**Background**

We are a small maker of hobby-electronics kits, selling through dealers to schools and home builders. Dealers ask for a desktop robot arm with a gripper, driven by hobby servos, that a beginner can build and program to pick things up and set them down. We expect to sell 150 kits a year.

Our workshop has a laser cutter, a small lathe and mill, bench drills, 3D printers and a sheet-metal folder. Local suppliers do moulding, casting, extrusion, plating, fasteners and electronics.

**Goals**

- Lift 250 g in the jaws from stands and trays 60 to 200 mm above the bench, with the jaw tips at least 380 mm from the turning axis.
- Keep the load level within 3° as it is raised or moved outwards, with no programming for it.
- Swing through at least 150°, with a loaded quarter turn in 1.5 s.
- Tip the load sideways at least 75° each way.
- Shut fully, open at least 55 mm at the jaw tips, and press with 1.6 N at each tip.

**Constraints**

- Duty is lift, carry and set down, indoors and dry. A full load is held at full reach for seconds only.
- Footprint on the bench: at most 120 mm square. Mass: at most 1 kg. The bench may be drilled.
- The owner supplies 5 V and an Uno-size controller, 68.6 × 53.4 mm. Its holes lie at (14, 2.5), (15.3, 50.7), (66.1, 7.6) and (66.1, 35.5) mm from the corner at its supply jack. The arm must carry it. Leads end in three-pin servo plugs at 2.54 mm pitch.
- Motors must be common sizes that any dealer stocks. Those that lift the load wear first, and must come out without taking the links apart.
- Assembly needs hand tools only.
- Dealers will sell the kit at about $220 without controller, so parts, labour and packing may cost us $110.

The designer's answer:

**What the load asks**

The full load at full reach governs. It sits 434 mm from the turning axis, so it tips the turntable with 0.25 × 9.81 × 0.434 = 1.06 N m. The arm's own weight brings that to about 1.5 N m. The other cases are a stalled servo and a loaded swing.

**Decisions**

1. **Keep the heavy motors off the arm.** The links are 148 and 160 mm. With the upper arm level, about 0.42 kg acts at the elbow: load, wrist, forearm, rods and half the upper arm. That asks 0.42 × 9.81 × 0.148 = 0.61 N m. A 13 kg cm servo stalls at 1.27 N m, and I allow half, 0.635, with no help from springs. A 55 g servo at the elbow would add 0.08 N m and break that limit. Both lifting servos therefore sit on the shoulder axis, one in each turret cheek. The elbow servo works through a 54 mm crank and a 148 mm rod.

2. **Level the load with rods.** A pitch motor at the wrist would have to hold the load 113 mm ahead of its pivot, 0.28 N m. A 9 g servo stalls at 0.118, and a standard one overloads the shoulder again. Two more parallelograms do the job without a motor. A rod from the far cheek holds a rocker at the elbow, and a second rod holds the wrist. Both stay at least 26° from dead centre. The load's tilting moment then never reaches the lifting servos.

3. **Cut the structure from acrylic sheet.** There are 28 different flat acrylic pieces. At 150 kits a year the cost aim can't carry 28 moulds, while a laser needs no tooling. Sheets of 3, 5 and 8 mm cover them all. Acrylic cracks at cut threads, so screws pass through into nuts, standoffs, metal horns or servo shafts.

4. **Spend thickness where links twist or buckle.** The upper arm plates, rods, rocker and jaws are 5 mm; the forearm plates and crank are 3 mm. At stall, 25° from dead centre, the drive rod carries 1.27 / (0.054 × sin 25°) = 56 N. A 10 × 5 mm acrylic bar 148 mm long buckles near 140 N, and a 3 mm one near 30 N.

5. **Give the turntable its own bearing.** Hanging the turret on the yaw servo's spline would put 1.5 N m on a hobby gearbox. One sealed 35 × 44 × 5 mm ball bearing takes it instead: over its 39.5 mm mean diameter that is a couple of 38 N. The servo only turns. Its horn is fixed to the base, and its case rides in the 8 mm turret floor.

6. **Screw the arm down.** The feet stand on a 77 mm square. Ballast on the axis to balance the load alone would be 0.25 × 395 / 38.5 = 2.6 kg, against a limit of 1 kg for everything. The feet are tapped brass standoffs, screwed from under the bench.

7. **Make pivots that can be drawn tight.** A screw clamps a turned brass sleeve to one link, and the other link turns on the sleeve. Journals are 4.95 mm in 5 mm reamed eyes, or 3.95 in 4 at the gripper. End play is nominally 0.2 mm a side. Fifteen sleeves cost less than ball bearings at every joint, and a beginner can't overtighten the joint onto the moving link.

8. **Gear the grip down.** A micro servo's horn driving a jaw directly at half stall gives 59 / (2 × 47) = 0.6 N at each tip. A 7 mm horn, 36 mm link and 26 mm jaw arm give at least 2.8:1, so 1.8 N before friction. That would hold only about 215 g at the tips, and a friction grip should hold twice the load. The gripper therefore has a stronger, metal-gear servo of the same size, which stalls at 304 N mm and presses with 152 × 2.8 / (2 × 47) = 4.5 N at each tip. Toothed sectors keep the jaws in step. The horn can run 7° past shut, to take up play on thin work.

**Torque at each axis**

| Axis | Needs | Half of stall |
|---|---|---|
| Base, quarter turn in 1.5 s | about 0.065 kg m² × 2.8 rad/s² = 0.18 N m | 0.635 N m |
| Shoulder | 0.61 N m | 0.635 N m |
| Elbow | 0.326 × 9.81 × 0.16, plus forearm = 0.53 N m | 0.635 N m |
| Roll, load 11.5 mm off axis | 0.03 N m | 0.059 N m |
| Grip, 4.1 N at both tips to hold twice the load | 2 × 4.1 × 47 / 2.8 = 138 N mm | 152 N mm |

The yaw bearing carries the base's tipping load. At the shoulder, a plain boss on the crank runs in the near arm plate, so the two lifting servos steady each other.

**Leads and controller**

Five leads run to a tray in the tail, under one tie. The two from the wrist pass between the link plates, with spare length at wrist and elbow. The gripper's lead has an 85 mm loop for the roll, which takes up to 65. The deck above the tray carries the controller, and a slot ahead of the board lets plugs up. The gripper servo draws about 0.3 × 304 / 118 = 0.8 A at stall. Five stalled servos then draw 3 × 2 + 0.3 + 0.8 = 7.1 A, so the owner needs an 8 A supply. The roll servo's 0.25 A fuse could open under the gripper's 0.4 A at half stall, so the gripper needs one of 0.4 A. The shield that carries the fuses isn't in the model yet: it must join the kit or be asked of the owner.

**Making**

- Flat pieces: laser-cut acrylic. Sheets are gauged to ±5% first, so tabs fit their slots.
- Pivot eyes: drilled and reamed in a jig. Close horn holes: drilled in a jig.
- Bearing's outer seat: laser-cut ring, faced and bored to 44 mm.
- Hub, horn plate and crank boss: turned acetal. Shims: acetal foil.
- Pivot sleeves: turned brass. Jaw pads: laser-cut rubber, glued in.
- Bought: three standard servos, a micro servo for the roll and a stronger one for the grip, all with horns, bearing, standoffs, spacers, screws, nuts, washers, plugs and ties.

**Assembly**

1. Fit feet and hub to the base plate. Clamp the bearing in its rings, press it on the hub, and bolt down the yaw horn.
2. Add the floor with its servo. Drive the horn screw from below, and only then fix the floor, so the spline sets its place.
3. Build each cheek with its servo and link. Close both on the tail decks and lower them onto the floor.
4. Bolt the elbow servo only now, once the crank boss has found its bore.
5. Hang the forearm with its ties loose, then rocker, rear rod and drive rod. Hang the wrist, tighten the ties, and add the front rod.
6. Build the gripper, then thread and tie the leads.

**Check against the brief**

| Target | Verdict |
|---|---|
| 250 g | To be tested at the tips, where the grip is weakest: 2 × 4.5 × 0.6 = 5.4 N of holding friction at half stall, before losses at the pivots, against 2 × 2.45 = 4.9 N for twice the load |
| Reach 380 mm, 60 to 200 mm up | Met: over 430 mm at both heights |
| Level within 3° | To be tested; play is estimated to tip the wrist about 1°, and the roll servo's bushes add an amount still to be measured |
| Swing 150°; quarter turn in 1.5 s | 180°, met; time to be tested |
| Tip 75° each way | Met: 90° |
| Shut fully; open 55 mm; 1.6 N | Shut and 65 mm open, met; force to be tested, 4.5 N before friction |
| 120 mm square; 1 kg | Met: 96 mm; about 740 g, estimated |
| 5 V, board and plugs | Met for 5 V servos, three-pin plugs at 2.54 mm and the board's four holes in the deck. Its screws and spacers are missing from the model and must be added; you have yet to confirm that owners can supply 8 A |
| Common motors; lifting motors replaceable | Met in size, though weaker servos of the same size won't do. A bent key reaches the lifting servos' horn screws between the arm plates |
| Hand tools only | To be tested with a first-time builder |
| $110 | Not costed, with balance springs, the board's fixings and any shield still to be added; sheet parts, hobby servos and plain pivots serve it |

**Trade-offs I accept**

- The shoulder has only 4% in hand below half stall. That suits lifting, not long holding. It also rests on estimated masses and leaves out pivot friction, which must be worked out and covered by the balance springs.
- There is no brake or balance spring, so the arm sags without power. That can't stay, since a loaded arm can come down on a child's hand: safety without power is missed, and both lifting axes need balance springs before release. No spring suits both the loaded and the empty arm, so they must be set for half the load, and a test must show that the unpowered gears hold the other half, up to 0.125 × 9.81 × 0.16 = 0.20 N m at the elbow. Each spring's rate, its anchors and a path clear of rods and leads through the whole range have still to be worked out, and the model doesn't have these springs.
- The controller must keep upper arm and crank 27° to 155° apart. Just beyond, the drive rod meets the arm plate. Beginners write their own programs, so the kit needs code that keeps this limit, still to be written.
- The load bends the roll servo's shaft with 2.45 × 0.066 = 0.16 N m at the horn, and only plastic bushes hold it. Their wear and their drag on the roll must be tested; if either is too great, the roll axis needs its own bearing.
- The wrist's lower corner touches the bench while the flat jaws are still about 45 mm up.
- Changing the yaw servo means lifting off the cheeks.

design.py (build123d, millimetres) builds the pieces and their assembly, and ends with product, the parts list, where each made piece names the folder of its shop programs. Its other words: bodies: what moves as one, the first standing still; joins: how the copies of a body hold; joints: a tree, each at 0 in the pose drawn; flexible: thin and springy; loops: pins that close a linkage; couples: gears, screws, belts and cables; cables: drawn only; order: each copy with the way it comes from, and how far; show: about six seconds of the product at work; stands: false if it is held, hung or bolted down; mounted: what a wall, door or bench holds; carries: the load of its use; yearly: how many are made in a year; spec: the ratings, loads, sizes and flows of such a product; drives: what moves each axis; tools: tool points with their payload. Part 1 of 2:

FILE: design.py
"""Desktop parallel-link servo arm of laser-cut acrylic: base yaw, shoulder, elbow, wrist roll and gripper."""
from collections import defaultdict
from math import acos, atan2, copysign, cos, degrees, hypot, radians, sin, tan

from build123d import *


X, Y, Z = Vector(1, 0, 0), Vector(0, 1, 0), Vector(0, 0, 1)
ON_FLOOR, HANGING = (Align.CENTER, Align.CENTER, Align.MIN), (Align.CENTER, Align.CENTER, Align.MAX)

# Sheet, holes and play
SHEET, RING_SHEET, FLOOR_SHEET = 3, 5, 8
LINK_SHEET = 5                               # upper arm, rocker, rods and jaws, which are twisted or pushed
SHEET_SCATTER = 0.05                         # every sheet is gauged to within this share of its thickness before it is cut
M2_HOLE, M3_CLOSE, M3_PIVOT, M3_HOLE, M3_WIDE, M4_HOLE = 2.2, 3.1, 3.2, 3.4, 3.6, 4.4
PLAY = 0.25                                  # of a tab in its slot
WASHER = {2: (2.2, 5, 0.3), 3: (3.2, 7, 0.5), 4: (4.3, 9, 0.8)}    # ISO 7089: bore, outside, thickness
SPACER_D = 7
NUT = {2: (4, 1.6), 3: (5.5, 2.4), 4: (7, 3.2)}                    # ISO 4032: across flats, height
LOCK_NUT = {2: (3.8, 2.2), 3: (5.2, 4)}                            # ISO 10511: collar, height
PAN_HEAD = {2: (4, 1.6), 3: (5.6, 2.4), 4: (8, 3.1)}               # ISO 7045: diameter, height
BUTTON_HEAD = (5.7, 1.65, 2, 1.4)                                  # ISO 7380 M3: diameter, height, key, rounding
CAP_HEAD, ELBOW_SCREW = (5.5, 3, 2.5, 0.3), 40                     # the same for ISO 4762 M3; the elbow screw's length
STANDOFF, STANDOFF_AF, GRIP_STANDOFF, GRIP_STANDOFF_AF = 12, 4.7, 10, 4

# Pivots: the screw clamps a brass sleeve to one link, and the other link turns on the sleeve in a reamed eye
EYE_BORE, RUNNING_PLAY = {2: 4, 3: 5}, 0.05  # the eye by the screw's size
GAP = 0.2                                    # end play on each side of the link that turns
COLLAR, COLLAR_D, SMALL_COLLAR_D, SLEEVE_CHAMFER, SLEEVE_PLAY = 0.8, 7, 5, 0.3, 0.1
LINK_GAP = COLLAR + GAP

# Standard servo; z = 0 is the output side of its ears, x runs from the shaft along the case
SERVO_L, SERVO_W, SERVO_NOSE, SERVO_CORNER = 40.5, 20, 10, 1.5     # the nose: from the shaft to the case's near end
SERVO_BOTTOM, SERVO_TOP, SERVO_BOSS, SERVO_TIP, SERVO_HORN = -29, 7.5, 9.5, 14, 16
SERVO_MID = SERVO_L / 2 - SERVO_NOSE
EAR, EAR_SPAN, EAR_HOLES, RIB = 2.5, 54, (48, 10), 1.6
CASE_SCREWS, CASE_SCREW_SEAT, LEAD_OUTLET, GROMMET = (35.5, 15), -27.4, -24, 2
SEAM, SERVO_SEAMS, EAR_HOLE, EAR_SLIT = 0.3, (-21, -5), 4, 2.4
GEAR_HOUSING, SERVO_BOSS_D = [(0, 0, 9), (SERVO_MID, 0, 6)], 13
SERVO_CAP_X, SERVO_CAP = 19, (14, 17)        # the raised pad over the motor's gear
SPLINE_D, SPLINE_TEETH, SPLINE_DEPTH, JOURNAL_D, SHAFT_THREAD = 5.9, 25, 0.3, 8, 6
HORN_D, HORN_DISC, HORN_HUB, HORN_HEIGHT, HORN_R, HORN_ACCESS = 20, 2.5, 9, 6, 7, 6.5   # aluminium disc horn

# Micro servo (SG90 size), in the same frame
MICRO_L, MICRO_W, MICRO_MID, MICRO_CORNER, MICRO_SEAMS = 22.8, 12.2, 5.5, 0.8, (-14.4, -3.5)
MICRO_BOTTOM, MICRO_TOP, MICRO_DOME, MICRO_TIP, MICRO_HORN = -18.4, 4.3, 8.3, 11.5, 12.6
MICRO_SPAN, MICRO_HOLES, MICRO_OUTLET, MICRO_PLAY = 32.4, 28, -16, 0.3
MICRO_SPLINE_D, MICRO_TEETH = 4.8, 21
MICRO_SLIT, MICRO_CASE_SCREWS, MICRO_CASE_HEAD = 1.1, (19.2, 8.6), 2
MICRO_ARM, MICRO_HUB, MICRO_HORN_HEIGHT = 1.4, 7, 3.9
MICRO_HORN_R = 7

# Base and turntable
BASE_R, FOOT, FOOT_LOBE, BASE_BLEND = 47.5, 38.5, 9.5, 6
BASE_SLOT = (23, 40, 5)                      # from radius, to radius, width
BASE_ACCESS = 10                             # for the yaw horn's screw
BEARING_BORE, BEARING_D, BEARING_W, SEAL_STEP = 35, 44, 5, 0.3     # bearing 6707
HUB_D, HUB_H, HUB_BORE, HUB_BOLT_R = 38, 12, 21, 14
HUB_SEAT_D, LEAD_IN = BEARING_BORE + 0.05, 0.5
SEAT_H = BEARING_W - 0.1                     # both seats are lower than the bearing, so that its clamps bear on it
SHIM, SHIMS = 0.5, 2                         # under the horn plate; 0 to 4 of them suit the sheets' true thickness
SPIGOT_D, SPIGOT, SPIGOT_HOLE = HUB_BORE - RUNNING_PLAY, 10, HUB_BORE + 0.3   # centres the horn plate in the hub
HORN_RIM = (HORN_D + RUNNING_PLAY, 22, 1)    # centres the horn on the horn plate: inside, outside, height
RING_D, RING_BORE, RING_BOLTS = 67, 41.5, (42, 36)
FLOOR_D, FLOOR_SCREW = 90, 17
FLOOR_HOLE = 3.8                             # lets the floor follow its servo's spline before it is screwed down
TENON = 18                                   # carries each cheek
FLOOR_SLOT, FLOOR_NUT = 9.5, 3.8             # depth of a screw's slot and of its nut from the edge
BASE_Z = STANDOFF
HUB_Z = BASE_Z + SHEET
BEARING_Z = HUB_Z + HUB_H
RING_Z = BEARING_Z - RING_SHEET
FLOOR_Z = RING_Z + 3 * RING_SHEET + STANDOFF
FLOOR_TOP, FLOOR_MID = FLOOR_Z + FLOOR_SHEET, FLOOR_Z + FLOOR_SHEET / 2

# Turret cheeks, as (x, z)
SHOULDER, SERVO_SLANT = (-21, 107), -35
CHEEK_Y, CHEEK_R, CHEEK_FOOT, CHEEK_CORNER = 32, 21.5, (20, 51), 3
RAIL_SCREWS, RAIL_LOBE = [(37, 75), (37, 85)], 5.5
LEAD_HOLE, LEAD_HOLE_D, FAR_HOLE, FAR_HOLE_D, ANCHOR_R = (22, 75), 9, (14, 115), 10, 7

# Tail
TAIL_Z, RAIL_END, RAIL_NECK = 76, 142, [(60, 91.5, -10), (41, 80, 10)]
DECK_X, DECK_CORNER, DECK_SCREW, DECK_TABS, DECK_TAB = (42, 142), 6, 92, (68, 116), 12
DECK_SLOT, DECK_NUT = 10, 4                  # the same for the deck's screws
LOWER_DECK_X, LOWER_DECK_W = (43, 137), 54
TAIL_POSTS_X, TAIL_POSTS_Y = (50, 130), 22
UNO_HOLES = [(14, 2.5), (15.3, 50.7), (66.1, 7.6), (66.1, 35.5)]   # Arduino Uno pattern, from the corner at its supply jack
UNO_CORNER, UNO_TURN = (134, 26.7), 180      # its USB socket and jack face the open end of the tail
LEAD_SLOT_X, LEAD_SLOT = 57, (30, 7)         # the plugs pass up through it to the controller
RAIL_Y = CHEEK_Y - SHEET
DECK_Z = TAIL_Z - SHEET / 2
LOWER_DECK_Z = DECK_Z - STANDOFF - SHEET

# Links; outlines are circles (x, y, radius) that a taut line runs round, hollow where the radius is negative
UPPER, FORE, CRANK = 148, 160, 54
ROCKER_X, ROCKER_Z = 34, 22.5
UPPER_ANGLE, FORE_ANGLE = 99.5, 55.5
UPPER_RANGE, FORE_RANGE = (60, 180), (-7, 113)   # both levelling parallelograms stay 26 degrees or more from dead centre
ARM_HUB, EYE_R, EYE_BLEND, ROD_W, BOW, BOW_KNEES = 15.5, 8, 4, 10, 7.5, (17, 126)
UPPER_OUTLINE = [(0, 0, ARM_HUB), (55, 284.5, 300), (UPPER, 0, 9.5), (85, 309.3, -300)]
UPPER_LINE, UPPER_TIES, UPPER_HOLES = -1.5, (40, 94), [(65, 12), (120, 8)]
FORE_BELLY = [(-FORE, 0, EYE_R), (-48, -154.2, -150), (0, 0, 10.5)]
FORE_TAIL, FORE_STUB, FORE_BACK = [(30, -42.8, -40), (CRANK, 0, 5.5)], (13, 4, 9.5), (-8, -43, 60)
FORE_TIES, FORE_HOLES = [(-33, 6.5), (-134, 3.5)], [(-52.5, 6, 11), (-74, 6, 8), (-92.5, 5.5, 6)]
CRANK_HOLE, CRANK_HOLE_D = 28.5, 10
ROCKER_BAR, ROCKER_WINDOW = 6, [(0, 11, 3), (18, 18, 3), (-18, 18, 3)]
BOSS_D, BOSS_FLANGE_D, BOSS_FLANGE, BOSS_H = 22, 28, 1.5, 7.5      # the crank's plain bearing in the upper arm
BOSS_JOURNAL_D = BOSS_D - 0.3

# Planes across the arm: the face of each plate that lies nearest to y = 0
UPPER_Y, FORE_Y, WRIST_Y = 9, 5, 12
HORN_Y = CHEEK_Y + SHEET - SERVO_HORN
CRANK_Y = HORN_Y - SHEET
FORE_OUT, UPPER_OUT, WRIST_OUT = FORE_Y + SHEET, UPPER_Y + LINK_SHEET, WRIST_Y + SHEET
DRIVE_ROD_Y = FORE_OUT + LINK_GAP
ROCKER_Y = UPPER_OUT + LINK_GAP
ROCKER_OUT = ROCKER_Y + LINK_SHEET
ROD_Y = ROCKER_OUT + LINK_GAP

# Wrist, from its pivot
WRIST_LOBE, WRIST_WAIST = 6.5, [(-4.5, 16, -8), (-19, 26, -8)]
WRIST_WINDOW = [(-13, 0, 3), (-22.5, 7, 3), (-22.5, -7, 3)]
MOUNT_X, MOUNT_H, MOUNT_TABS, MOUNT_TAB, ROLL_Z = -34, 34, 18, 7, 6.5     # the servo's ears lie on the plate's rear face, at MOUNT_X
MOUNT_Z = ROLL_Z - MICRO_MID

# Gripper, from the face of the roll horn
BACK_W, BACK_TAB, POST_Y = 20, 12, 13.5
GRIP_REAR, GRIP_HALF, GRIP_NOSE_R = 2.5, 18.5, 7                   # the deck's plan
GRIP_SERVO = (-13, -MICRO_MID)
JAW_X, JAW_L, JAW_SWING = -31, 47, 40
OVERTRAVEL = 7                               # of the horn past shut: takes up the play and squeezes the pads on thin work
MODULE, TEETH, PRESSURE_ANGLE, BACKLASH = 2, 10, 25, 0.2
JAW_Y = MODULE * TEETH / 2
JAW_ROOT = JAW_Y - 1.25 * MODULE
FIRST_TOOTH, JAW_TEETH = 243, 3
FINGER = [(-17, -10, 19), (3 - JAW_L, -6, 3), (-29, -1.5, 2), (-17, -8, -10)]
PAD_NOSE, PAD_FACE, PAD_ANGLE, PAD_T = 5, 14, 17, 4                # the noses meet flat; the long faces are parallel 25 apart
JAW_ARM, JAW_ARM_ANGLE, JAW_LINK, JAW_EYE = 26, 75, 36, 4          # 2.8 degrees of the horn or more to one of the jaw
JAW_ARM_INSIDE, JAW_ARM_OUTSIDE = [(10, 11, -5)], [(-6.5, 13, -4)]
LINK_WAIST = (6.5, 5.6, -4.5)                # clears the horn's screw when the jaws are open
GRIP_DECK_Z = GRIP_STANDOFF / 2
GRIP_DECK_TOP = GRIP_DECK_Z + SHEET
JAW_Z = GRIP_DECK_TOP + LINK_GAP
JAW_TOP = JAW_Z + LINK_SHEET
GRIP_HORN_Z = GRIP_DECK_Z + MICRO_HORN
JAW_LINK_Z = GRIP_HORN_Z + LINK_GAP

# Sleeves: screw, diameter and length of the collar, length of the journal
JOURNAL, LINK_JOURNAL = LINK_SHEET + 2 * GAP, SHEET + 2 * GAP
SLEEVES = {
    "Rod sleeve": (3, COLLAR_D, COLLAR, JOURNAL),
    "Long sleeve": (3, COLLAR_D, ROD_Y - WRIST_OUT - GAP, JOURNAL),   # at the wrist's top and at the anchor
    "Crank sleeve": (3, COLLAR_D, CRANK_Y - DRIVE_ROD_Y - LINK_SHEET - GAP, JOURNAL),
    "Elbow sleeve": (3, COLLAR_D, UPPER_Y - FORE_OUT - GAP, FORE_OUT + GAP),   # two meet in the middle of the forearm
    "Wrist sleeve": (3, COLLAR_D, WRIST_Y - FORE_OUT - GAP, FORE_OUT + GAP),
    "Jaw sleeve": (2, COLLAR_D, COLLAR, JOURNAL),
    "Horn sleeve": (2, SMALL_COLLAR_D, COLLAR, LINK_JOURNAL),
    "Jaw post": (2, SMALL_COLLAR_D, JAW_LINK_Z - JAW_TOP - GAP, LINK_JOURNAL)}

# Leads
CORE_D, PLUG = 1.2, (14, 7.8, 2.6)
PIN_PITCH, TIE_HEAD = 2.54, (4.5, 4.5, 3.5)
TIE_X, TIE_SPAN, TIE_W, TIE_T = 60, 22, 2.5, 1                     # strain relief of all five leads on the tray


def polar(r, angle, start=(0, 0)):
    return start[0] + r * cos(radians(angle)), start[1] + r * sin(radians(angle))


def heading(a, b):
    return degrees(atan2(b[1] - a[1], b[0] - a[0]))


def shifted(p, dx, dy):
    return p[0] + dx, p[1] + dy


def on_link(start, angle, x, y):
    return polar(y, angle + 90, polar(x, angle, start))


def horn_angle(jaw_pin):
    """Where the gripper servo's horn points when the jaw's pin stands there."""
    span = hypot(jaw_pin[0] - GRIP_SERVO[0], jaw_pin[1] - GRIP_SERVO[1])
    return heading(GRIP_SERVO, jaw_pin) - degrees(acos((span**2 + MICRO_HORN_R**2 - JAW_LINK**2) / (2 * span * MICRO_HORN_R)))


# The pivots of the three parallelograms, as (x, z)
ELBOW = polar(UPPER, UPPER_ANGLE, SHOULDER)
WRIST = polar(-FORE, FORE_ANGLE, ELBOW)
CRANK_PIN, TAIL_PIN = polar(CRANK, FORE_ANGLE, SHOULDER), polar(CRANK, FORE_ANGLE, ELBOW)
ANCHOR, ROCKER_REAR = shifted(SHOULDER, ROCKER_X, ROCKER_Z), shifted(ELBOW, ROCKER_X, ROCKER_Z)
ROCKER_FRONT, WRIST_TOP = shifted(ELBOW, -ROCKER_X, ROCKER_Z), shifted(WRIST, -ROCKER_X, ROCKER_Z)
WRIST_FOOT = shifted(WRIST, -ROCKER_X, -ROCKER_Z)
FLANGE = Vector(WRIST[0] + MOUNT_X - MICRO_HORN, 0, WRIST[1] + ROLL_Z)

# The gripper's four-bar, as (x, y) from the flange
JAW_PIN = polar(JAW_ARM, JAW_ARM_ANGLE, (JAW_X, JAW_Y))
HORN_SHUT = horn_angle(JAW_PIN)
HORN_OPEN = horn_angle(polar(JAW_ARM, JAW_ARM_ANGLE - JAW_SWING, (JAW_X, JAW_Y)))
HORN_PIN = polar(MICRO_HORN_R, HORN_SHUT, GRIP_SERVO)
PAD_KNEE = (PAD_NOSE - JAW_L, -JAW_Y)        # from the jaw's pivot
GRIP_POINT = (JAW_X + PAD_KNEE[0] + PAD_FACE / 2, 0)

TAIL_POSTS = [(x, side * TAIL_POSTS_Y) for x in TAIL_POSTS_X for side in (-1, 1)]
RING_POSTS = [(i * RING_BOLTS[0] / 2, j * RING_BOLTS[1] / 2) for i in (-1, 1) for j in (-1, 1)]
EAR_POINTS = [(SERVO_MID + i * EAR_HOLES[0] / 2, j * EAR_HOLES[1] / 2) for i in (-1, 1) for j in (-1, 1)]
CASE_POINTS = [(SERVO_MID + i * CASE_SCREWS[0] / 2, j * CASE_SCREWS[1] / 2) for i in (-1, 1) for j in (-1, 1)]
MICRO_POINTS = [(MICRO_MID + i * MICRO_HOLES / 2, 0) for i in (-1, 1)]
HORN_POINTS = [polar(HORN_R, 90 * k) for k in range(4)]
HUB_POINTS = [polar(HUB_BOLT_R, 90 * k) for k in range(4)]
FEET = [(i * FOOT, j * FOOT) for i in (-1, 1) for j in (-1, 1)]


# ---------------------------------------------------------------- sketch features

def outline(*circles):
    """The face inside a taut line that runs anticlockwise round the circles."""
    ways = [heading(a, b) - degrees(acos((a[2] - b[2]) / hypot(b[0] - a[0], b[1] - a[1]))) for a, b in zip(circles, circles[1:] + circles[:1])]
    with BuildSketch() as sketch:
        with BuildLine():
            for k, (x, y, r) in enumerate(circles):
                arrive, leave, following = ways[k - 1], ways[k], circles[(k + 1) % len(circles)]
                sweep = (leave - arrive) % 360 if r > 0 else -((arrive - leave) % 360)
                ThreePointArc(*(polar(r, arrive + sweep * f, (x, y)) for f in (0, 0.5, 1)))
                Line(polar(r, leave, (x, y)), polar(following[2], leave, following))
        make_face()
    return sketch.sketch


def holes(d, *points):
    with Locations(*points):
        Circle(d / 2, mode=Mode.SUBTRACT)


def bore(d, top, depth, *points):
    with Locations(*((*p, top) for p in points or [(0, 0)])):
        Cylinder(d / 2, depth, align=HANGING, mode=Mode.SUBTRACT)


def slots(length, width, *points):
    """Mortises for tabs of that size."""
    with Locations(*points):
        Rectangle(length + PLAY, width + PLAY, mode=Mode.SUBTRACT)


def servo_window(place):
    """Standard servo: window 41 x 20.5, notches for the ears' ribs, four holes on 48 x 10."""
    with Locations(place * Location((SERVO_MID, 0))):
        Rectangle(SERVO_L + 0.5, SERVO_W + 0.5, mode=Mode.SUBTRACT)
        Rectangle(EAR_SPAN - 4, 2 * RIB, mode=Mode.SUBTRACT)
    holes(M3_HOLE, *(place * Location(p) for p in EAR_POINTS))


def micro_window(place):
    """Micro servo: window 23.1 x 12.5, two holes 28 apart."""
    with Locations(place * Location((MICRO_MID, 0))):
        Rectangle(MICRO_L + MICRO_PLAY, MICRO_W + MICRO_PLAY, mode=Mode.SUBTRACT)
    holes(M2_HOLE, *(place * Location(p) for p in MICRO_POINTS))


def horn_holes():
    """Drilled close, so that the horn's four screws centre the piece."""
    holes(HORN_ACCESS, (0, 0))
    holes(M3_CLOSE, *HORN_POINTS)


def nut_traps(size, xs, edge, depth, nut_depth):
    """T-slots in both long edges for a screw and its ISO 4032 nut."""
    flats, height = NUT[size]
    with Locations(*((x, side * (edge - depth / 2)) for x in xs for side in (-1, 1))):
        Rectangle(size + PLAY, depth, mode=Mode.SUBTRACT)
    with Locations(*((x, side * (edge - nut_depth - (height + PLAY) / 2)) for x in xs for side in (-1, 1))):
        Rectangle(flats + PLAY, height + PLAY, mode=Mode.SUBTRACT)


def corners(sketch):
    """The vertices at which the outer edge turns sharply."""
    edges = sketch.faces()[0].outer_wire().order_edges()
    sharp = [b @ 0 for a, b in zip(edges, edges[1:] + edges[:1]) if (a % 1).dot(b % 0) < 0.999]
    return [v for v in sketch.vertices() if any((Vector(v) - p).length < 0.001 for p in sharp)]


def spline(d, teeth):
    return [polar(d / 2 - SPLINE_DEPTH * (k % 2), 180 * k / teeth) for k in range(2 * teeth)]


def jaw_tooth(angle):
    """One involute tooth, its flanks as arcs."""
    base, tip = JAW_Y * cos(radians(PRESSURE_ANGLE)), JAW_Y + MODULE
    involute = lambda r: degrees(tan(acos(base / r)) - acos(base / r))
    half = lambda r: 90 / TEETH - degrees(BACKLASH / 4 / JAW_Y) + involute(JAW_Y) - involute(max(r, base))
    right, left = ([polar(r, angle + side * half(r)) for r in (JAW_ROOT - 1, base, JAW_Y + 0.4, tip)] for side in (-1, 1))
    with BuildSketch() as tooth:
        with BuildLine():
            Polyline(left[1], left[0], right[0], right[1])
            ThreePointArc(*right[1:])
            Line(right[-1], left[-1])
            ThreePointArc(*left[1:])
        make_face()
    return tooth.sketch


# ---------------------------------------------------------------- base and turntable

def make_base_plate():
    with BuildPart() as plate:
        with BuildSketch() as sketch:
            Circle(BASE_R)
            with PolarLocations(0, 4, 45):
                add(outline((0, 0, FOOT_LOBE), (hypot(FOOT, FOOT), 0, FOOT_LOBE)))
            fillet(corners(sketch), BASE_BLEND)
            with PolarLocations((BASE_SLOT[0] + BASE_SLOT[1]) / 2, 4, 45):
                SlotCenterToCenter(BASE_SLOT[1] - BASE_SLOT[0], BASE_SLOT[2], mode=Mode.SUBTRACT)
            holes(M3_HOLE, *FEET, *HUB_POINTS)
            holes(BASE_ACCESS, (0, 0))
        extrude(amount=SHEET)
    return plate.part


def make_hub():
    """Seat and shoulder for the inner ring of bearing 6707; the reamed bore takes the horn plate's spigot."""
    with BuildPart() as hub:
        Cylinder(HUB_D / 2, HUB_H, align=ON_FLOOR)
        Cylinder(HUB_SEAT_D / 2, HUB_H + SEAT_H, align=ON_FLOOR)
        chamfer(hub.edges().group_by(Axis.Z)[-1], LEAD_IN)
        with BuildSketch():
            Circle(HUB_BORE / 2)
            with Locations(*HUB_POINTS):
                Circle(M3_HOLE / 2)
        extrude(amount=HUB_H + SEAT_H, mode=Mode.SUBTRACT)
    return hub.part


def make_hub_disc():
    """Clamps the bearing's inner ring; of the same sheet as the clamp rings, so that both stacks grow alike."""
    with BuildPart() as disc:
        with BuildSketch():
            Circle(HUB_D / 2)
            holes(SPIGOT_HOLE, (0, 0))
            holes(M3_HOLE, *HUB_POINTS)
        extrude(amount=RING_SHEET)
    return disc.part


def make_hub_shim():
    with BuildPart() as shim:
        with BuildSketch():
            Circle(HUB_D / 2)
            holes(SPIGOT_HOLE, (0, 0))
            holes(M3_HOLE, *HUB_POINTS)
        extrude(amount=SHIM)
    return shim.part


def make_horn_plate():
    """Holds the yaw servo's horn on the bearing's axis; fitted with its spigot down."""
    inside, outside, height = HORN_RIM
    with BuildPart() as plate:
        Cylinder(HUB_D / 2, SHEET, align=ON_FLOOR)
        Cylinder(SPIGOT_D / 2, SHEET + SPIGOT, align=ON_FLOOR)
        chamfer(plate.edges().group_by(Axis.Z)[-1], LEAD_IN)
        with BuildSketch():
            Circle(outside / 2)
            holes(inside, (0, 0))
        extrude(amount=-height)
        bore(HORN_ACCESS, SHEET + SPIGOT, SHEET + SPIGOT)
        bore(M3_CLOSE, SHEET + SPIGOT, SHEET + SPIGOT, *HORN_POINTS)
        bore(M3_HOLE, SHEET, SHEET, *HUB_POINTS)
    return plate.part


def make_clamp_ring():
    with BuildPart() as ring:
        with BuildSketch():
            Circle(RING_D / 2)
            holes(RING_BORE, (0, 0))
            holes(M3_WIDE, *RING_POSTS)
        extrude(amount=RING_SHEET)
    return ring.part


def make_seat_ring():
    """Faced, and bored 44 H7 for the outer ring of bearing 6707; its close holes centre the turret's posts on the bearing."""
    with BuildPart() as ring:
        with BuildSketch():
            Circle(RING_D / 2)
            holes(BEARING_D, (0, 0))
            holes(M3_CLOSE, *RING_POSTS)
        extrude(amount=SEAT_H)
        chamfer(ring.edges().filter_by(lambda e: e.geom_type == GeomType.CIRCLE and abs(e.radius - BEARING_D / 2) < 0.01).sort_by(Axis.Z)[-1], LEAD_IN)
    return ring.part


YAW_WINDOW = Location((0, 0), 180)


def make_turret_floor():
    with BuildPart() as floor:
        with BuildSketch():
            Circle(FLOOR_D / 2)
            Rectangle(FLOOR_D, 2 * CHEEK_Y, mode=Mode.INTERSECT)
            Rectangle(TENON, 2 * (CHEEK_Y + SHEET))
            nut_traps(4, (-FLOOR_SCREW, FLOOR_SCREW), CHEEK_Y, FLOOR_SLOT, FLOOR_NUT)
            servo_window(YAW_WINDOW)
            holes(FLOOR_HOLE, *RING_POSTS)
        extrude(amount=FLOOR_SHEET)
    return floor.part


# ---------------------------------------------------------------- cheeks and tail

def cheek_cutouts():
    with Locations((0, FLOOR_MID - FLOOR_SHEET / 2)):
        Rectangle(TENON + PLAY, 2 * FLOOR_SHEET, mode=Mode.SUBTRACT)
    holes(M4_HOLE, (-FLOOR_SCREW, FLOOR_MID), (FLOOR_SCREW, FLOOR_MID))
    holes(M3_HOLE, *RAIL_SCREWS)
    holes(LEAD_HOLE_D, LEAD_HOLE)
    servo_window(Location(SHOULDER, SERVO_SLANT))


CHEEK_OUTLINE = [(*SHOULDER, CHEEK_R), (-CHEEK_FOOT[0], CHEEK_FOOT[1], CHEEK_CORNER), (*CHEEK_FOOT, CHEEK_CORNER), *((*p, RAIL_LOBE) for p in RAIL_SCREWS)]


def make_near_cheek():
    with BuildPart() as cheek:
        with BuildSketch():
            add(outline(*CHEEK_OUTLINE))
            cheek_cutouts()
        extrude(amount=SHEET)
    return cheek.part


def make_far_cheek():
    """Rises to the anchor of the rear levelling rod."""
    with BuildPart() as cheek:
        with BuildSketch():
            add(outline(*CHEEK_OUTLINE, (*ANCHOR, ANCHOR_R)))
            cheek_cutouts()
            holes(M3_PIVOT, ANCHOR)
            holes(FAR_HOLE_D, FAR_HOLE)
        extrude(amount=SHEET)
    return cheek.part


def make_tail_rail():
    low, high = RAIL_SCREWS
    with BuildPart() as rail:
        with BuildSketch():
            add(outline((*high, RAIL_LOBE), (*low, RAIL_LOBE), (RAIL_END, TAIL_Z, RAIL_LOBE), *RAIL_NECK))
            holes(M3_HOLE, low, high, (DECK_SCREW, TAIL_Z), (RAIL_END, TAIL_Z))
            slots(DECK_TAB, SHEET, *((x, TAIL_Z) for x in DECK_TABS))
        extrude(amount=SHEET)
    return rail.part


def make_upper_deck():
    with BuildPart() as deck:
        with BuildSketch():
            with Locations((sum(DECK_X) / 2, 0)):
                RectangleRounded(DECK_X[1] - DECK_X[0], 2 * RAIL_Y, DECK_CORNER)
            with Locations(*((x, 0) for x in DECK_TABS)):
                Rectangle(DECK_TAB, 2 * CHEEK_Y)
            nut_traps(3, [DECK_SCREW], RAIL_Y, DECK_SLOT, DECK_NUT)
            holes(M3_HOLE, *TAIL_POSTS)
            holes(M3_PIVOT, *(on_link(UNO_CORNER, UNO_TURN, *p) for p in UNO_HOLES))
            with Locations((LEAD_SLOT_X, 0)):
                SlotOverall(*LEAD_SLOT, rotation=90, mode=Mode.SUBTRACT)
        extrude(amount=SHEET)
    return deck.part


def make_lower_deck():
    """The tray that the five leads lie on."""
    with BuildPart() as deck:
        with BuildSketch():
            with Locations((sum(LOWER_DECK_X) / 2, 0)):
                RectangleRounded(LOWER_DECK_X[1] - LOWER_DECK_X[0], LOWER_DECK_W, DECK_CORNER)
            holes(M3_HOLE, *TAIL_POSTS)
            slots(SHEET, SHEET, *((TIE_X, side * (TIE_SPAN + SHEET + PLAY) / 2) for side in (-1, 1)))
        extrude(amount=SHEET)
    return deck.part


# ---------------------------------------------------------------- links

def upper_arm_sketch():
    add(outline(*UPPER_OUTLINE))
    holes(M3_CLOSE, (UPPER, 0), *((x, UPPER_LINE) for x in UPPER_TIES))
    for x, d in UPPER_HOLES:
        holes(d, (x, UPPER_LINE))


def make_upper_arm_drive_plate():
    with BuildPart() as plate:
        with BuildSketch():
            upper_arm_sketch()
            horn_holes()
        extrude(amount=LINK_SHEET)
    return plate.part


def make_upper_arm_idler_plate():
    with BuildPart() as plate:
        with BuildSketch():
            upper_arm_sketch()
            holes(BOSS_D, (0, 0))
        extrude(amount=LINK_SHEET)
    return plate.part


def make_shoulder_disc():
    with BuildPart() as disc:
        with BuildSketch():
            Circle(ARM_HUB)
            horn_holes()
        extrude(amount=HORN_Y - UPPER_OUT)
    return disc.part


def make_crank():
    with BuildPart() as crank:
        with BuildSketch():
            add(outline((0, 0, ARM_HUB), (CRANK, 0, EYE_R)))
            horn_holes()
            holes(CRANK_HOLE_D, (CRANK_HOLE, 0))
            holes(M3_PIVOT, (CRANK, 0))
        extrude(amount=SHEET)
    return crank.part


def make_crank_boss():
    with BuildPart() as boss:
        Cylinder(BOSS_FLANGE_D / 2, BOSS_FLANGE, align=ON_FLOOR)
        Cylinder(BOSS_JOURNAL_D / 2, BOSS_H, align=ON_FLOOR)
        chamfer(boss.edges().group_by(Axis.Z)[-1], LEAD_IN)
        with BuildSketch():
            Circle(HORN_ACCESS / 2)
            with Locations(*HORN_POINTS):
                Circle(M3_CLOSE / 2)
        extrude(amount=BOSS_H, mode=Mode.SUBTRACT)
    return boss.part


def forearm_sketch(*end):
    add(outline(*FORE_BELLY, *end, FORE_BACK))
    holes(EYE_BORE[3], (0, 0), (-FORE, 0))
    holes(M3_HOLE, *FORE_TIES)
    for x, y, d in FORE_HOLES:
        holes(d, (x, y))


def make_forearm_long_plate():
    with BuildPart() as plate:
        with BuildSketch():
            forearm_sketch(*FORE_TAIL)
            holes(M3_PIVOT, (CRANK, 0))
        extrude(amount=SHEET)
    return plate.part


def make_forearm_short_plate():
    with BuildPart() as plate:
        with BuildSketch():
            forearm_sketch(FORE_STUB)
        extrude(amount=SHEET)
    return plate.part


def eyes(sketch, *pivots):
    with Locations(*pivots):
        Circle(EYE_R)
    fillet(corners(sketch), EYE_BLEND)


def straight_rod(length):
    with BuildPart() as rod:
        with BuildSketch() as sketch:
            Rectangle(length, ROD_W, align=(Align.MIN, Align.CENTER))
            eyes(sketch, (0, 0), (length, 0))
            holes(EYE_BORE[3], (0, 0), (length, 0))
        extrude(amount=LINK_SHEET)
    return rod.part


def make_drive_rod():
    return straight_rod(UPPER)


def make_front_rod():
    return straight_rod(FORE)


def make_rear_rod():
    """Bowed to the rear, to clear the shoulder and the elbow."""
    half, knees = ROD_W / 2, BOW_KNEES
    with BuildPart() as rod:
        with BuildSketch() as sketch:
            add(outline((0, 0, half), *((x, -BOW, half) for x in knees), (UPPER, 0, half), (knees[1] - 2, 3 * half - BOW, -ROD_W), (knees[0] + 4, 3 * half - BOW, -ROD_W)))
            eyes(sketch, (0, 0), (UPPER, 0))
            holes(EYE_BORE[3], (0, 0), (UPPER, 0))
        extrude(amount=LINK_SHEET)
    return rod.part


def make_rocker():
    pivots = [(0, 0), (ROCKER_X, ROCKER_Z), (-ROCKER_X, ROCKER_Z)]
    with BuildPart() as rocker:
        with BuildSketch() as sketch:
            add(outline(*((*p, ROCKER_BAR) for p in pivots)))
            eyes(sketch, *pivots)
            holes(EYE_BORE[3], pivots[0])
            holes(M3_CLOSE, *pivots[1:])
            add(outline(*ROCKER_WINDOW), mode=Mode.SUBTRACT)
        extrude(amount=LINK_SHEET)
    return rocker.part


# ---------------------------------------------------------------- pivot sleeves

def sleeve(size, collar_d, collar, journal):
    """The collar bears on the link that the screw clamps it to."""
    with BuildPart() as bush:
        Cylinder(collar_d / 2, collar, align=ON_FLOOR)
        Cylinder((EYE_BORE[size] - RUNNING_PLAY) / 2, collar + journal, align=ON_FLOOR)
        chamfer(bush.edges().group_by(Axis.Z)[0] + bush.edges().group_by(Axis.Z)[-1], SLEEVE_CHAMFER)
        bore(size + SLEEVE_PLAY, collar + journal, collar + journal)
    return bush.part


def make_rod_sleeve():
    return sleeve(*SLEEVES["Rod sleeve"])


def make_long_sleeve():
    return sleeve(*SLEEVES["Long sleeve"])


def make_crank_sleeve():
    return sleeve(*SLEEVES["Crank sleeve"])


def make_elbow_sleeve():
    return sleeve(*SLEEVES["Elbow sleeve"])


def make_wrist_sleeve():
    return sleeve(*SLEEVES["Wrist sleeve"])


def make_jaw_sleeve():
    return sleeve(*SLEEVES["Jaw sleeve"])


def make_horn_sleeve():
    return sleeve(*SLEEVES["Horn sleeve"])


def make_jaw_post():
    return sleeve(*SLEEVES["Jaw post"])


# ---------------------------------------------------------------- wrist and gripper

def make_wrist_plate():
    lobes = [(-ROCKER_X, ROCKER_Z), (-ROCKER_X, -ROCKER_Z)]
    with BuildPart() as plate:
        with BuildSketch():
            add(outline((0, 0, EYE_R), *WRIST_WAIST, *((*p, WRIST_LOBE) for p in lobes), *((x, -y, r) for x, y, r in WRIST_WAIST[::-1])))
            add(outline(*WRIST_WINDOW), mode=Mode.SUBTRACT)
            holes(M3_PIVOT, (0, 0), *lobes)
            slots(SHEET, MOUNT_TAB, *((MOUNT_X - SHEET / 2, MOUNT_Z + side * MOUNT_TABS / 2) for side in (-1, 1)))
        extrude(amount=SHEET)
    return plate.part


def make_roll_servo_plate():
    with BuildPart() as plate:
        with BuildSketch():
            Rectangle(MOUNT_H, 2 * WRIST_Y)
            with GridLocations(MOUNT_TABS, 0, 2, 1):
                Rectangle(MOUNT_TAB, 2 * (WRIST_Y + SHEET))
            micro_window(Location((-MICRO_MID, 0)))
        extrude(amount=SHEET)
    return plate.part


def make_gripper_back():
    with BuildPart() as plate:
        with BuildSketch():
            Rectangle(BACK_W, GRIP_STANDOFF)
            Rectangle(BACK_TAB, GRIP_STANDOFF + 2 * SHEET)
            holes(M2_HOLE, (0, 0), (-MICRO_HORN_R, 0), (MICRO_HORN_R, 0))
        extrude(amount=SHEET)
    return plate.part


GRIP_POSTS = [(-SHEET / 2, side * POST_Y) for side in (-1, 1)]
JAW_PIVOTS = [(JAW_X, side * JAW_Y) for side in (1, -1)]


def make_gripper_deck():
    rear, waist = GRIP_REAR - SHEET, GRIP_HALF - SHEET
    with BuildPart() as deck:
        with BuildSketch():
            add(outline((rear, waist, SHEET), (GRIP_SERVO[0] - SHEET, waist, SHEET), *((*p, GRIP_NOSE_R) for p in JAW_PIVOTS), (GRIP_SERVO[0] - SHEET, -waist, SHEET), (rear, -waist, SHEET)))
            slots(SHEET, BACK_TAB, (-SHEET / 2, 0))
            micro_window(Location(GRIP_SERVO, 90))
            holes(M2_HOLE, *GRIP_POSTS, *JAW_PIVOTS)
        extrude(amount=SHEET)
    return deck.part


def make_gripper_keel():
    with BuildPart() as keel:
        with BuildSketch():
            add(outline(*((*p, GRIP_REAR + SHEET / 2) for p in GRIP_POSTS)))
            slots(SHEET, BACK_TAB, (-SHEET / 2, 0))
            holes(M2_HOLE, *GRIP_POSTS)
        extrude(amount=SHEET)
    return keel.part


def pad_outline():
    """In the jaw's frame: flat nose, long face, heel and straight back."""
    nose_t = PAD_T / cos(radians(PAD_ANGLE)) - PAD_NOSE * tan(radians(PAD_ANGLE))
    return [(-JAW_L, -JAW_Y), PAD_KNEE, *(on_link(PAD_KNEE, PAD_ANGLE, PAD_FACE, y) for y in (0, PAD_T)), (-JAW_L, nose_t - JAW_Y)]


def jaw_sketch(first_tooth, *arm):
    add(outline((0, 0, JAW_ROOT), *arm, *FINGER))
    for k in range(JAW_TEETH):
        add(jaw_tooth(first_tooth + k * 360 / TEETH))
    Polygon(*pad_outline(), align=None, mode=Mode.SUBTRACT)
    holes(EYE_BORE[2], (0, 0))


def make_drive_jaw():
    pin = polar(JAW_ARM, JAW_ARM_ANGLE)
    with BuildPart() as jaw:
        with BuildSketch():
            jaw_sketch(FIRST_TOOTH, *JAW_ARM_INSIDE, (*pin, JAW_EYE), *JAW_ARM_OUTSIDE)
            holes(M2_HOLE, pin)
        extrude(amount=LINK_SHEET)
    return jaw.part


def make_idler_jaw():
    """Fitted upside down, its teeth half a pitch on."""
    with BuildPart() as jaw:
        with BuildSketch():
            jaw_sketch(FIRST_TOOTH + 180 / TEETH)
        extrude(amount=LINK_SHEET)
    return jaw.part


def make_jaw_pad():
    """Rubber of 40 Shore A, as high as the jaw, glued into its rebate."""
    with BuildPart() as pad:
        with BuildSketch():
            Polygon(*pad_outline(), align=None)
        extrude(amount=LINK_SHEET)
    return pad.part


def make_jaw_link():
    x, y, r = LINK_WAIST
    with BuildPart() as link:
        with BuildSketch():
            add(outline((0, 0, JAW_EYE), (JAW_LINK, 0, JAW_EYE), (JAW_LINK - x, y, r), LINK_WAIST))
            holes(EYE_BORE[2], (0, 0), (JAW_LINK, 0))
        extrude(amount=SHEET)
    return link.part


# ---------------------------------------------------------------- bought units

def make_servo_case():
    with BuildPart() as case:
        with BuildSketch(Plane.XY.offset(SERVO_BOTTOM)), Locations((SERVO_MID, 0)):
            RectangleRounded(SERVO_L, SERVO_W, SERVO_CORNER)
        extrude(amount=SERVO_TOP - SERVO_BOTTOM)
        chamfer(case.edges().group_by(Axis.Z)[0] + case.edges().group_by(Axis.Z)[-1], SEAM)
        for seam in SERVO_SEAMS:
            with BuildSketch(Plane.XY.offset(seam)), Locations((SERVO_MID, 0)):
                Rectangle(SERVO_L + 1, SERVO_W + 1)
                RectangleRounded(SERVO_L - 2 * SEAM, SERVO_W - 2 * SEAM, SERVO_CORNER - SEAM, mode=Mode.SUBTRACT)
            extrude(amount=SEAM, mode=Mode.SUBTRACT)
        with BuildSketch():                  # slotted ears
            with Locations((SERVO_MID, 0)):
                RectangleRounded(EAR_SPAN, SERVO_W - 1, SERVO_CORNER)
            holes(EAR_HOLE, *EAR_POINTS)
            with Locations(*((x + copysign(EAR_HOLE / 2, x), y) for x, y in EAR_POINTS)):
                Rectangle(EAR_HOLE, EAR_SLIT, mode=Mode.SUBTRACT)
        extrude(amount=-EAR)
        with BuildSketch(Plane.XZ), Locations((SERVO_MID, 0)):   # their ribs
            Trapezoid(EAR_SPAN - 5, 2, 25, align=(Align.CENTER, Align.MIN))
        extrude(amount=RIB / 2, both=True)
        with BuildSketch(Plane.XY.offset(SERVO_TOP)):            # gear housing
            add(outline(*GEAR_HOUSING))
            with Locations((SERVO_CAP_X, 0)):
                RectangleRounded(*SERVO_CAP, SERVO_CORNER)
        extrude(amount=1)
        Cylinder(SERVO_BOSS_D / 2, SERVO_BOSS, align=ON_FLOOR)
        with Locations((-SERVO_NOSE, 0, LEAD_OUTLET)):           # the lead's grommet
            Box(2 * GROMMET, 4.2, 3.6)
        bore(JOURNAL_D + 0.1, SERVO_BOSS, SERVO_BOSS)
        bore(PAN_HEAD[2][0] + 0.2, CASE_SCREW_SEAT, CASE_SCREW_SEAT - SERVO_BOTTOM, *CASE_POINTS)
        bore(2, 0, -CASE_SCREW_SEAT, *CASE_POINTS)
    return case.part


def make_servo_output():
    """25-tooth spline of 5.9 mm, tapped M3."""
    with BuildPart() as shaft:
        Cylinder(JOURNAL_D / 2, SERVO_HORN - HORN_HEIGHT, align=ON_FLOOR)
        with BuildSketch():
            Polygon(*spline(SPLINE_D, SPLINE_TEETH), align=None)
        extrude(amount=SERVO_TIP)
        bore(3, SERVO_TIP, SHAFT_THREAD)
    return shaft.part


def make_disc_horn():
    """25-tooth spline; four M3 threads on a circle of 14."""
    with BuildPart() as horn:
        Cylinder(HORN_D / 2, HORN_DISC, align=HANGING)
        chamfer(horn.edges().group_by(Axis.Z)[-1], SEAM)
        Cylinder(HORN_HUB / 2, HORN_HEIGHT, align=HANGING)
        with BuildSketch(Plane.XY.offset(-HORN_HEIGHT)):
            Polygon(*spline(SPLINE_D, SPLINE_TEETH), align=None)
        extrude(amount=HORN_HEIGHT - SERVO_HORN + SERVO_TIP, mode=Mode.SUBTRACT)
        bore(M3_PIVOT, 0, HORN_HEIGHT)
        bore(3, 0, HORN_DISC, *HORN_POINTS)
    return horn.part


def make_micro_case():
    with BuildPart() as case:
        with BuildSketch(Plane.XY.offset(MICRO_BOTTOM)), Locations((MICRO_MID, 0)):
            RectangleRounded(MICRO_L, MICRO_W, MICRO_CORNER)
        extrude(amount=MICRO_TOP - MICRO_BOTTOM)
        for seam in MICRO_SEAMS:
            with BuildSketch(Plane.XY.offset(seam)), Locations((MICRO_MID, 0)):
                Rectangle(MICRO_L + 1, MICRO_W + 1)
                RectangleRounded(MICRO_L - 2 * SEAM, MICRO_W - 2 * SEAM, MICRO_CORNER - SEAM, mode=Mode.SUBTRACT)
            extrude(amount=SEAM, mode=Mode.SUBTRACT)
        with BuildSketch(Plane.XY.offset(MICRO_BOTTOM)), Locations((MICRO_MID, 0)), GridLocations(*MICRO_CASE_SCREWS, 2, 2):   # sunk heads of the case's screws
            Circle(MICRO_CASE_HEAD / 2 + SEAM)
            Circle(MICRO_CASE_HEAD / 2, mode=Mode.SUBTRACT)
            Rectangle(MICRO_CASE_HEAD - 2 * SEAM, SEAM)
            Rectangle(SEAM, MICRO_CASE_HEAD - 2 * SEAM)
        extrude(amount=2 * SEAM, mode=Mode.SUBTRACT)
        with BuildSketch():                  # slotted ears
            with Locations((MICRO_MID, 0)):
                RectangleRounded(MICRO_SPAN, MICRO_W, MICRO_CORNER)
            holes(M2_HOLE, *MICRO_POINTS)
            with Locations(*((x + copysign(M2_HOLE, x), y) for x, y in MICRO_POINTS)):
                Rectangle(2 * M2_HOLE, MICRO_SLIT, mode=Mode.SUBTRACT)
        extrude(amount=-EAR)
        with BuildSketch(Plane.XY.offset(MICRO_TOP)):            # gear housing
            Circle(MICRO_W / 2 - 0.3)
            with Locations((MICRO_MID, 0)):
                Circle(2.8)
        extrude(amount=MICRO_DOME - MICRO_TOP)
        bore(MICRO_SPLINE_D + 0.3, MICRO_DOME, MICRO_DOME)
    return case.part


def make_micro_output():
    """21-tooth spline of 4.8 mm, tapped M2."""
    with BuildPart() as shaft:
        Cylinder(MICRO_SPLINE_D / 2 + 0.1, MICRO_HORN - MICRO_HORN_HEIGHT, align=ON_FLOOR)
        with BuildSketch():
            Polygon(*spline(MICRO_SPLINE_D, MICRO_TEETH), align=None)
        extrude(amount=MICRO_TIP)
        bore(2, MICRO_TIP, SHAFT_THREAD)
    return shaft.part


def micro_horn(*tips):
    with BuildPart() as horn:
        with BuildSketch():
            for tip in tips:
                add(outline((0, 0, MICRO_HUB / 2), (*tip, 2.5)))
            holes(M2_HOLE, *tips)
        extrude(amount=-MICRO_ARM)
        Cylinder(MICRO_HUB / 2, MICRO_HORN_HEIGHT, align=HANGING)
        with BuildSketch(Plane.XY.offset(-MICRO_HORN_HEIGHT)):
            Polygon(*spline(MICRO_SPLINE_D, MICRO_TEETH), align=None)
        extrude(amount=MICRO_HORN_HEIGHT - MICRO_HORN + MICRO_TIP, mode=Mode.SUBTRACT)
        bore(M2_HOLE, 0, MICRO_HORN_HEIGHT)
    return horn.part


def make_roll_horn():
    return micro_horn((-MICRO_HORN_R, 0), (MICRO_HORN_R, 0))


def make_gripper_horn():
    return micro_horn((MICRO_HORN_R, 0))


def make_bearing_inner_ring():
    return make_tube(BEARING_BORE, HUB_D, BEARING_W)


def make_bearing_outer_ring():
    """With the balls and both seals."""
    with BuildPart() as ring:
        Cylinder(BEARING_D / 2, BEARING_W, align=ON_FLOOR)
        for top in (SEAL_STEP, BEARING_W):
            bore(RING_BORE, top, SEAL_STEP)
        bore(HUB_D + 0.1, BEARING_W, BEARING_W)
    return ring.part


def make_plug():
    """Three sockets at 2.54 mm; the two bevelled edges key it."""
    length, width, height = PLUG
    with BuildPart() as plug:
        Box(width, height, length, align=ON_FLOOR)
        chamfer(plug.edges().filter_by(Axis.Z).group_by(Axis.Y)[-1], 0.6)
        with Locations((0, 0, length)), GridLocations(PIN_PITCH, 0, 3, 1):
            Box(1, 1, 6, align=HANGING, mode=Mode.SUBTRACT)
    return plug.part


def make_cable_tie():
    """Drawn tight round the lower deck and one layer of leads."""
    inside = SHEET + CORE_D
    with BuildPart() as tie:
        with BuildSketch(Plane.YZ):
            with Locations((0, inside / 2)):
                RectangleRounded(TIE_SPAN + 2 * TIE_T, inside + 2 * TIE_T, TIE_T)
                Rectangle(TIE_SPAN, inside, mode=Mode.SUBTRACT)
        extrude(amount=TIE_W / 2, both=True)
        with Locations((0, TIE_SPAN / 2, inside)):
            Box(*TIE_HEAD, align=ON_FLOOR)
    return tie.part


def make_wrist_tie():
    """Drawn tight round the wrist's lower standoff and the gripper's lead, which lies along its upper flat."""
    flats = NUT[3][0]
    corner, half, top = flats / 2 / cos(radians(30)), 1.5 * CORE_D, flats / 2 + CORE_D
    inside = [(corner, 0), (half, top), (-half, top), (-corner, 0), (-corner / 2, -flats / 2), (corner / 2, -flats / 2)]
    with BuildPart() as tie:
        with BuildSketch():
            Polygon(*inside, align=None)
            offset(amount=TIE_T)
            with Locations((corner + TIE_T, -TIE_T)):
                Rectangle(TIE_HEAD[2], TIE_HEAD[1])
            Polygon(*inside, align=None, mode=Mode.SUBTRACT)
        extrude(amount=TIE_W / 2, both=True)
    return tie.part


# ---------------------------------------------------------------- standard parts

def make_tube(inside, outside, length):
    with BuildPart() as tube:
        Cylinder(outside / 2, length, align=ON_FLOOR)
        bore(inside, length, length)
    return tube.part


def make_screw(size, length):
    """ISO 7045 pan head, cross recess."""
    head, height = PAN_HEAD[size]
    with BuildPart() as screw:
        Cylinder(head / 2, height, align=ON_FLOOR)
        fillet(screw.edges().group_by(Axis.Z)[-1], height / 2)
        Cylinder(size / 2, length, align=HANGING)
        chamfer(screw.edges().group_by(Axis.Z)[0], 0.12 * size)
        with Locations((0, 0, height)), PolarLocations(0, 2, 0, 180):
            Box(head / 2, size / 5, height / 2, align=HANGING, mode=Mode.SUBTRACT)
    return screw.part


def make_hexagon(size, flats, height, collar=None):
    """A nut, a standoff or, with the collar (diameter, height over all), a lock nut."""
    with BuildPart() as nut:
        with BuildSketch():
            RegularPolygon(flats / 2, 6, major_radius=False)
        extrude(amount=height)
        if collar:
            Cylinder(collar[0] / 2, collar[1], align=ON_FLOOR)
        top = collar[1] if collar else height
        bore(size, top, top)
    return nut.part


def socket_screw(length, head, height, key, rounding):
    """M3, with a hexagon socket."""
    with BuildPart() as screw:
        Cylinder(head / 2, height, align=ON_FLOOR)
        fillet(screw.edges().group_by(Axis.Z)[-1], rounding)
        Cylinder(1.5, length, align=HANGING)
        with BuildSketch(Plane.XY.offset(height)):
            RegularPolygon(key / 2, 6, major_radius=False)
        extrude(amount=-key / 2, mode=Mode.SUBTRACT)
    return screw.part


def make_horn_screw():
    """ISO 7380 M3 x 6; a bent key reaches it between the upper arm's plates, so a servo comes out by itself."""
    return socket_screw(SHAFT_THREAD, *BUTTON_HEAD)


def make_elbow_screw():
    """ISO 4762 M3 x 40: clamps the upper arm's plates and the three sleeves between and beside them."""
    return socket_screw(ELBOW_SCREW, *CAP_HEAD)


# ---------------------------------------------------------------- where each copy stands

PLACES, BODIES = defaultdict(list), defaultdict(list)


def frame(origin, z, x=None):
    return Plane(origin=origin, z_dir=z, x_dir=x or (Y if abs(z.X) > 0.9 else X)).location


def flat(point, z, angle=0):
    return Location((*point, z), (0, 0, angle))


def spot(point, y):
    return Vector(point[0], y, point[1])


def slant(angle):
    return spot(polar(1, angle), 0)


def upright(point, side, y, angle=0, sheet=SHEET):
    """A plate that stands on the near (-1) or far (1) side, its inner face y from the middle."""
    return frame(spot(point, side * y + (sheet if side > 0 else 0)), -Y, slant(angle))


def lifted(place, z, point=(0, 0), angle=0):
    return place * flat(point, z, angle)


def turned_over(place, z, point=(0, 0), angle=0):
    return lifted(place, z, point, angle) * Rot(180, 0, 0)


def copy(piece, body, place):
    """Stands one more copy of the piece on that body, and gives its name."""
    PLACES[piece].append(place)
    BODIES[body].append(f"{piece}-{len(PLACES[piece])}")
    return BODIES[body][-1]


def put(names, way, travel=40):
    return {"put": names, "from": [round(v, 4) for v in way], "travel": travel}


def fit(piece, body, *places, way=None, travel=45):
    """One step: copies that come along their own z, or from that way."""
    return put([copy(piece, body, place) for place in places], way or places[0].z_axis.direction, travel)


def group(name, steps, way, travel=80):
    return [{"group": name, "steps": steps}, put(["@" + name], way, travel)]


def bolt(size, length, body, place, points, head, nut):
    """Screws whose heads bear at z = head of the place, and their lock nuts at z = nut."""
    seats = (lifted, turned_over) if head > nut else (turned_over, lifted)
    return [fit(f"Screw M{size}x{length}", body, *(seats[0](place, head, p) for p in points)),
            fit(f"Lock nut M{size}", body, *(seats[1](place, nut, p) for p in points), travel=10)]


def across(point, y, side):
    """On a pivot's axis at y, facing the near (-1) or the far (1) side."""
    return frame(spot(point, y), Y * side)


def sems(size, length, body, *places):
    """Screws with captive washers, which bear at those places."""
    steps = []
    for place in places:
        screw = fit(f"Screw M{size}x{length}", body, lifted(place, WASHER[size][2]))
        steps += group(screw["put"][0] + " with its washer", [screw, fit(f"Washer M{size}", body, place, way=-place.z_axis.direction)], place.z_axis.direction, 45)
    return steps


def pin(name, body, place):
    """Stands a sleeve with its collar on the place. Gives the step that pushes it into its eye, and the place at the journal's end."""
    _, _, collar, journal = SLEEVES[name]
    return fit(name, body, place, way=-place.z_axis.direction, travel=15), lifted(place, collar + journal)


def lock(size, body, end):
    """Washer and lock nut, drawn tight on the end of a sleeve."""
    return [fit(f"Washer M{size}", body, end, travel=10), fit(f"Lock nut M{size}", body, lifted(end, WASHER[size][2]), travel=10)]


DRIVEN_BY, SERVO_AT = {}, {}
HORN_TURN = {"base": 0, "shoulder": UPPER_ANGLE - SERVO_SLANT, "elbow": SERVO_SLANT - FORE_ANGLE}

def mount_servo(joint, body, moves, place):
    """A standard servo goes into its window."""
    DRIVEN_BY[joint] = [copy("Servo case", body, place), copy("Servo output", moves, lifted(place, 0, angle=HORN_TURN[joint]))]
    SERVO_AT[joint] = place
    return [put(DRIVEN_BY[joint], -place.z_axis.direction),
            fit("Screw M2x20", body, *(turned_over(place, CASE_SCREW_SEAT, p) for p in CASE_POINTS))]   # the servo comes with these fitted


def bolt_ears(joint):
    """To a cheek; an open spanner holds each nut from the side away from the case."""
    return bolt(3, 12, "turret", SERVO_AT[joint], EAR_POINTS, -EAR, SHEET)


def horn_face(joint):
    return lifted(SERVO_AT[joint], SERVO_HORN, angle=HORN_TURN[joint])


def mount_horn(joint, body, stack, screw):
    """A disc horn screwed behind pieces of that thickness."""
    face = horn_face(joint)
    return [fit("Disc horn", body, face, way=-face.z_axis.direction), fit(f"Screw M3x{screw}", body, *(lifted(face, stack, p) for p in HORN_POINTS))]


ORIGIN = Location()
BODIES["base"] = []

# The turret's floor and cheeks, each built aside with its servo
yaw_servo = frame(Z * FLOOR_TOP, -Z, -X)
floor_steps = [fit("Turret floor", "turret", flat((0, 0), FLOOR_Z)),
               *mount_servo("base", "turret", "base", yaw_servo),
               *sems(3, 16, "turret", *(turned_over(yaw_servo, -EAR, p) for p in EAR_POINTS)),
               fit("Lock nut M3", "turret", *(lifted(yaw_servo, FLOOR_SHEET, p) for p in EAR_POINTS), travel=10)]
far_steps = [fit("Far cheek", "turret", upright((0, 0), 1, CHEEK_Y)),
             *mount_servo("shoulder", "turret", "upper arm", frame(spot(SHOULDER, CHEEK_Y + SHEET), -Y, slant(SERVO_SLANT))), *bolt_ears("shoulder")]
near_steps = [fit("Near cheek", "turret", upright((0, 0), -1, CHEEK_Y)),
              *mount_servo("elbow", "turret", "crank", frame(spot(SHOULDER, -CHEEK_Y - SHEET), Y, slant(SERVO_SLANT)))]

# Base, bearing and floor; the horn's screw goes in before the floor's, so the floor lies where the spline puts it
ORDER = [
    fit("Base plate", "base", flat((0, 0), BASE_Z)),
    fit("Standoff M3x12", "base", *(flat(p, 0) for p in FEET), way=-Z),
    fit("Screw M3x8", "base", *(flat(p, HUB_Z) for p in FEET)),
    fit("Hub", "base", flat((0, 0), HUB_Z)),
    *group("ring stack", [
        fit("Clamp ring", "turret", flat((0, 0), RING_Z)),
        fit("Seat ring", "turret", flat((0, 0), BEARING_Z)),
        put([copy("Bearing outer ring", "turret", flat((0, 0), BEARING_Z)), copy("Bearing inner ring", "base", flat((0, 0), BEARING_Z))], Z),
        fit("Clamp ring", "turret", flat((0, 0), BEARING_Z + RING_SHEET)),
        fit("Screw M3x20", "turret", *(turned_over(ORIGIN, RING_Z, p) for p in RING_POSTS)),
        fit("Standoff M3x12", "turret", *(flat(p, FLOOR_Z - STANDOFF) for p in RING_POSTS))], Z),
    *group("yaw horn", [
        fit("Horn plate", "base", horn_face("base")),
        *mount_horn("base", "base", SHEET + SPIGOT, 16),
        *(fit("Hub shim", "base", lifted(horn_face("base"), SHEET + k * SHIM)) for k in range(SHIMS)),
        fit("Hub disc", "base", flat((0, 0), BEARING_Z + BEARING_W), way=-Z)], Z),
    *bolt(3, 35, "base", ORIGIN, HUB_POINTS, FLOOR_TOP - SERVO_HORN, BASE_Z),
    *group("floor", floor_steps, Z),
    fit("Horn screw", "base", horn_face("base")),
    *sems(3, 14, "turret", *(flat(p, FLOOR_TOP) for p in RING_POSTS))]

# Upper arm on the far servo, crank on the near one
upper_far = upright(SHOULDER, 1, UPPER_Y, UPPER_ANGLE, LINK_SHEET)
upper_ties = [(x, UPPER_LINE) for x in UPPER_TIES]
far_steps += [
    *group("upper arm", [
        fit("Upper arm drive plate", "upper arm", upper_far),
        fit("Shoulder disc", "upper arm", lifted(upper_far, UPPER_OUT - HORN_Y), way=Y),
        *mount_horn("shoulder", "upper arm", HORN_Y - UPPER_Y, 14),
        fit("Spacer 18", "upper arm", *(lifted(upper_far, LINK_SHEET, p) for p in upper_ties)),
        fit("Upper arm idler plate", "upper arm", upright(SHOULDER, -1, UPPER_Y, UPPER_ANGLE)),
        *bolt(3, 35, "upper arm", upper_far, upper_ties, 2 * UPPER_OUT, 0)], -Y),
    fit("Horn screw", "upper arm", horn_face("shoulder"))]
near_steps += [
    *group("crank", [
        fit("Crank", "crank", upright(SHOULDER, -1, CRANK_Y, FORE_ANGLE)),
        fit("Crank boss", "crank", lifted(horn_face("elbow"), SHEET)),
        *mount_horn("elbow", "crank", SHEET + BOSS_H, 14)], Y),
    fit("Horn screw", "crank", horn_face("elbow"))]

# Cheeks and rails close on the deck. They come down on the floor with their M4 nuts already started, which slide into the traps.
deck_steps = [
    fit("Upper deck", "turret", flat((0, 0), DECK_Z)),
    fit("Standoff M3x12", "turret", *(flat(p, DECK_Z - STANDOFF) for p in TAIL_POSTS), way=-Z),
    fit("Screw M3x8", "turret", *(flat(p, DECK_Z + SHEET) for p in TAIL_POSTS)),
    fit("Lower deck", "turret", flat((0, 0), LOWER_DECK_Z), way=-Z),
    fit("Screw M3x8", "turret", *(turned_over(ORIGIN, LOWER_DECK_Z, p) for p in TAIL_POSTS))]
floor_screws = [(x, FLOOR_MID) for x in (-FLOOR_SCREW, FLOOR_SCREW)]
for side, name, steps in ((1, "far side", far_steps), (-1, "near side", near_steps)):
    steps += [fit("Tail rail", "turret", upright((0, 0), side, RAIL_Y), way=Y * -side),
              *bolt(3, 12, "turret", frame(Vector(), Y * side, X), [(x, -side * z) for x, z in RAIL_SCREWS], CHEEK_Y + SHEET, RAIL_Y),
              *sems(4, 12, "turret", *(across(p, side * (CHEEK_Y + SHEET), side) for p in floor_screws)),
              fit("Nut M4", "turret", *(frame(spot(p, side * (CHEEK_Y - FLOOR_NUT)), Y * -side, Z) for p in floor_screws), travel=10)]
    deck_steps += [
        *group(name, steps, Y * side),
        fit("Nut M3", "turret", frame(spot((DECK_SCREW, TAIL_Z), side * (RAIL_Y - DECK_NUT)), Y * -side, Z), way=Z),
        fit("Screw M3x12", "turret", across((DECK_SCREW, TAIL_Z), side * CHEEK_Y, side))]

# The elbow servo floats in its window until the crank's boss has found the upper arm's bore, and is bolted last
ear_screws, ear_nuts = bolt_ears("elbow")
ORDER += [*group("cheeks and tail", deck_steps, Z), ear_screws, {"put": ear_nuts["put"], "path": [[0, 7, 0], [-70, 0, 0]]}]
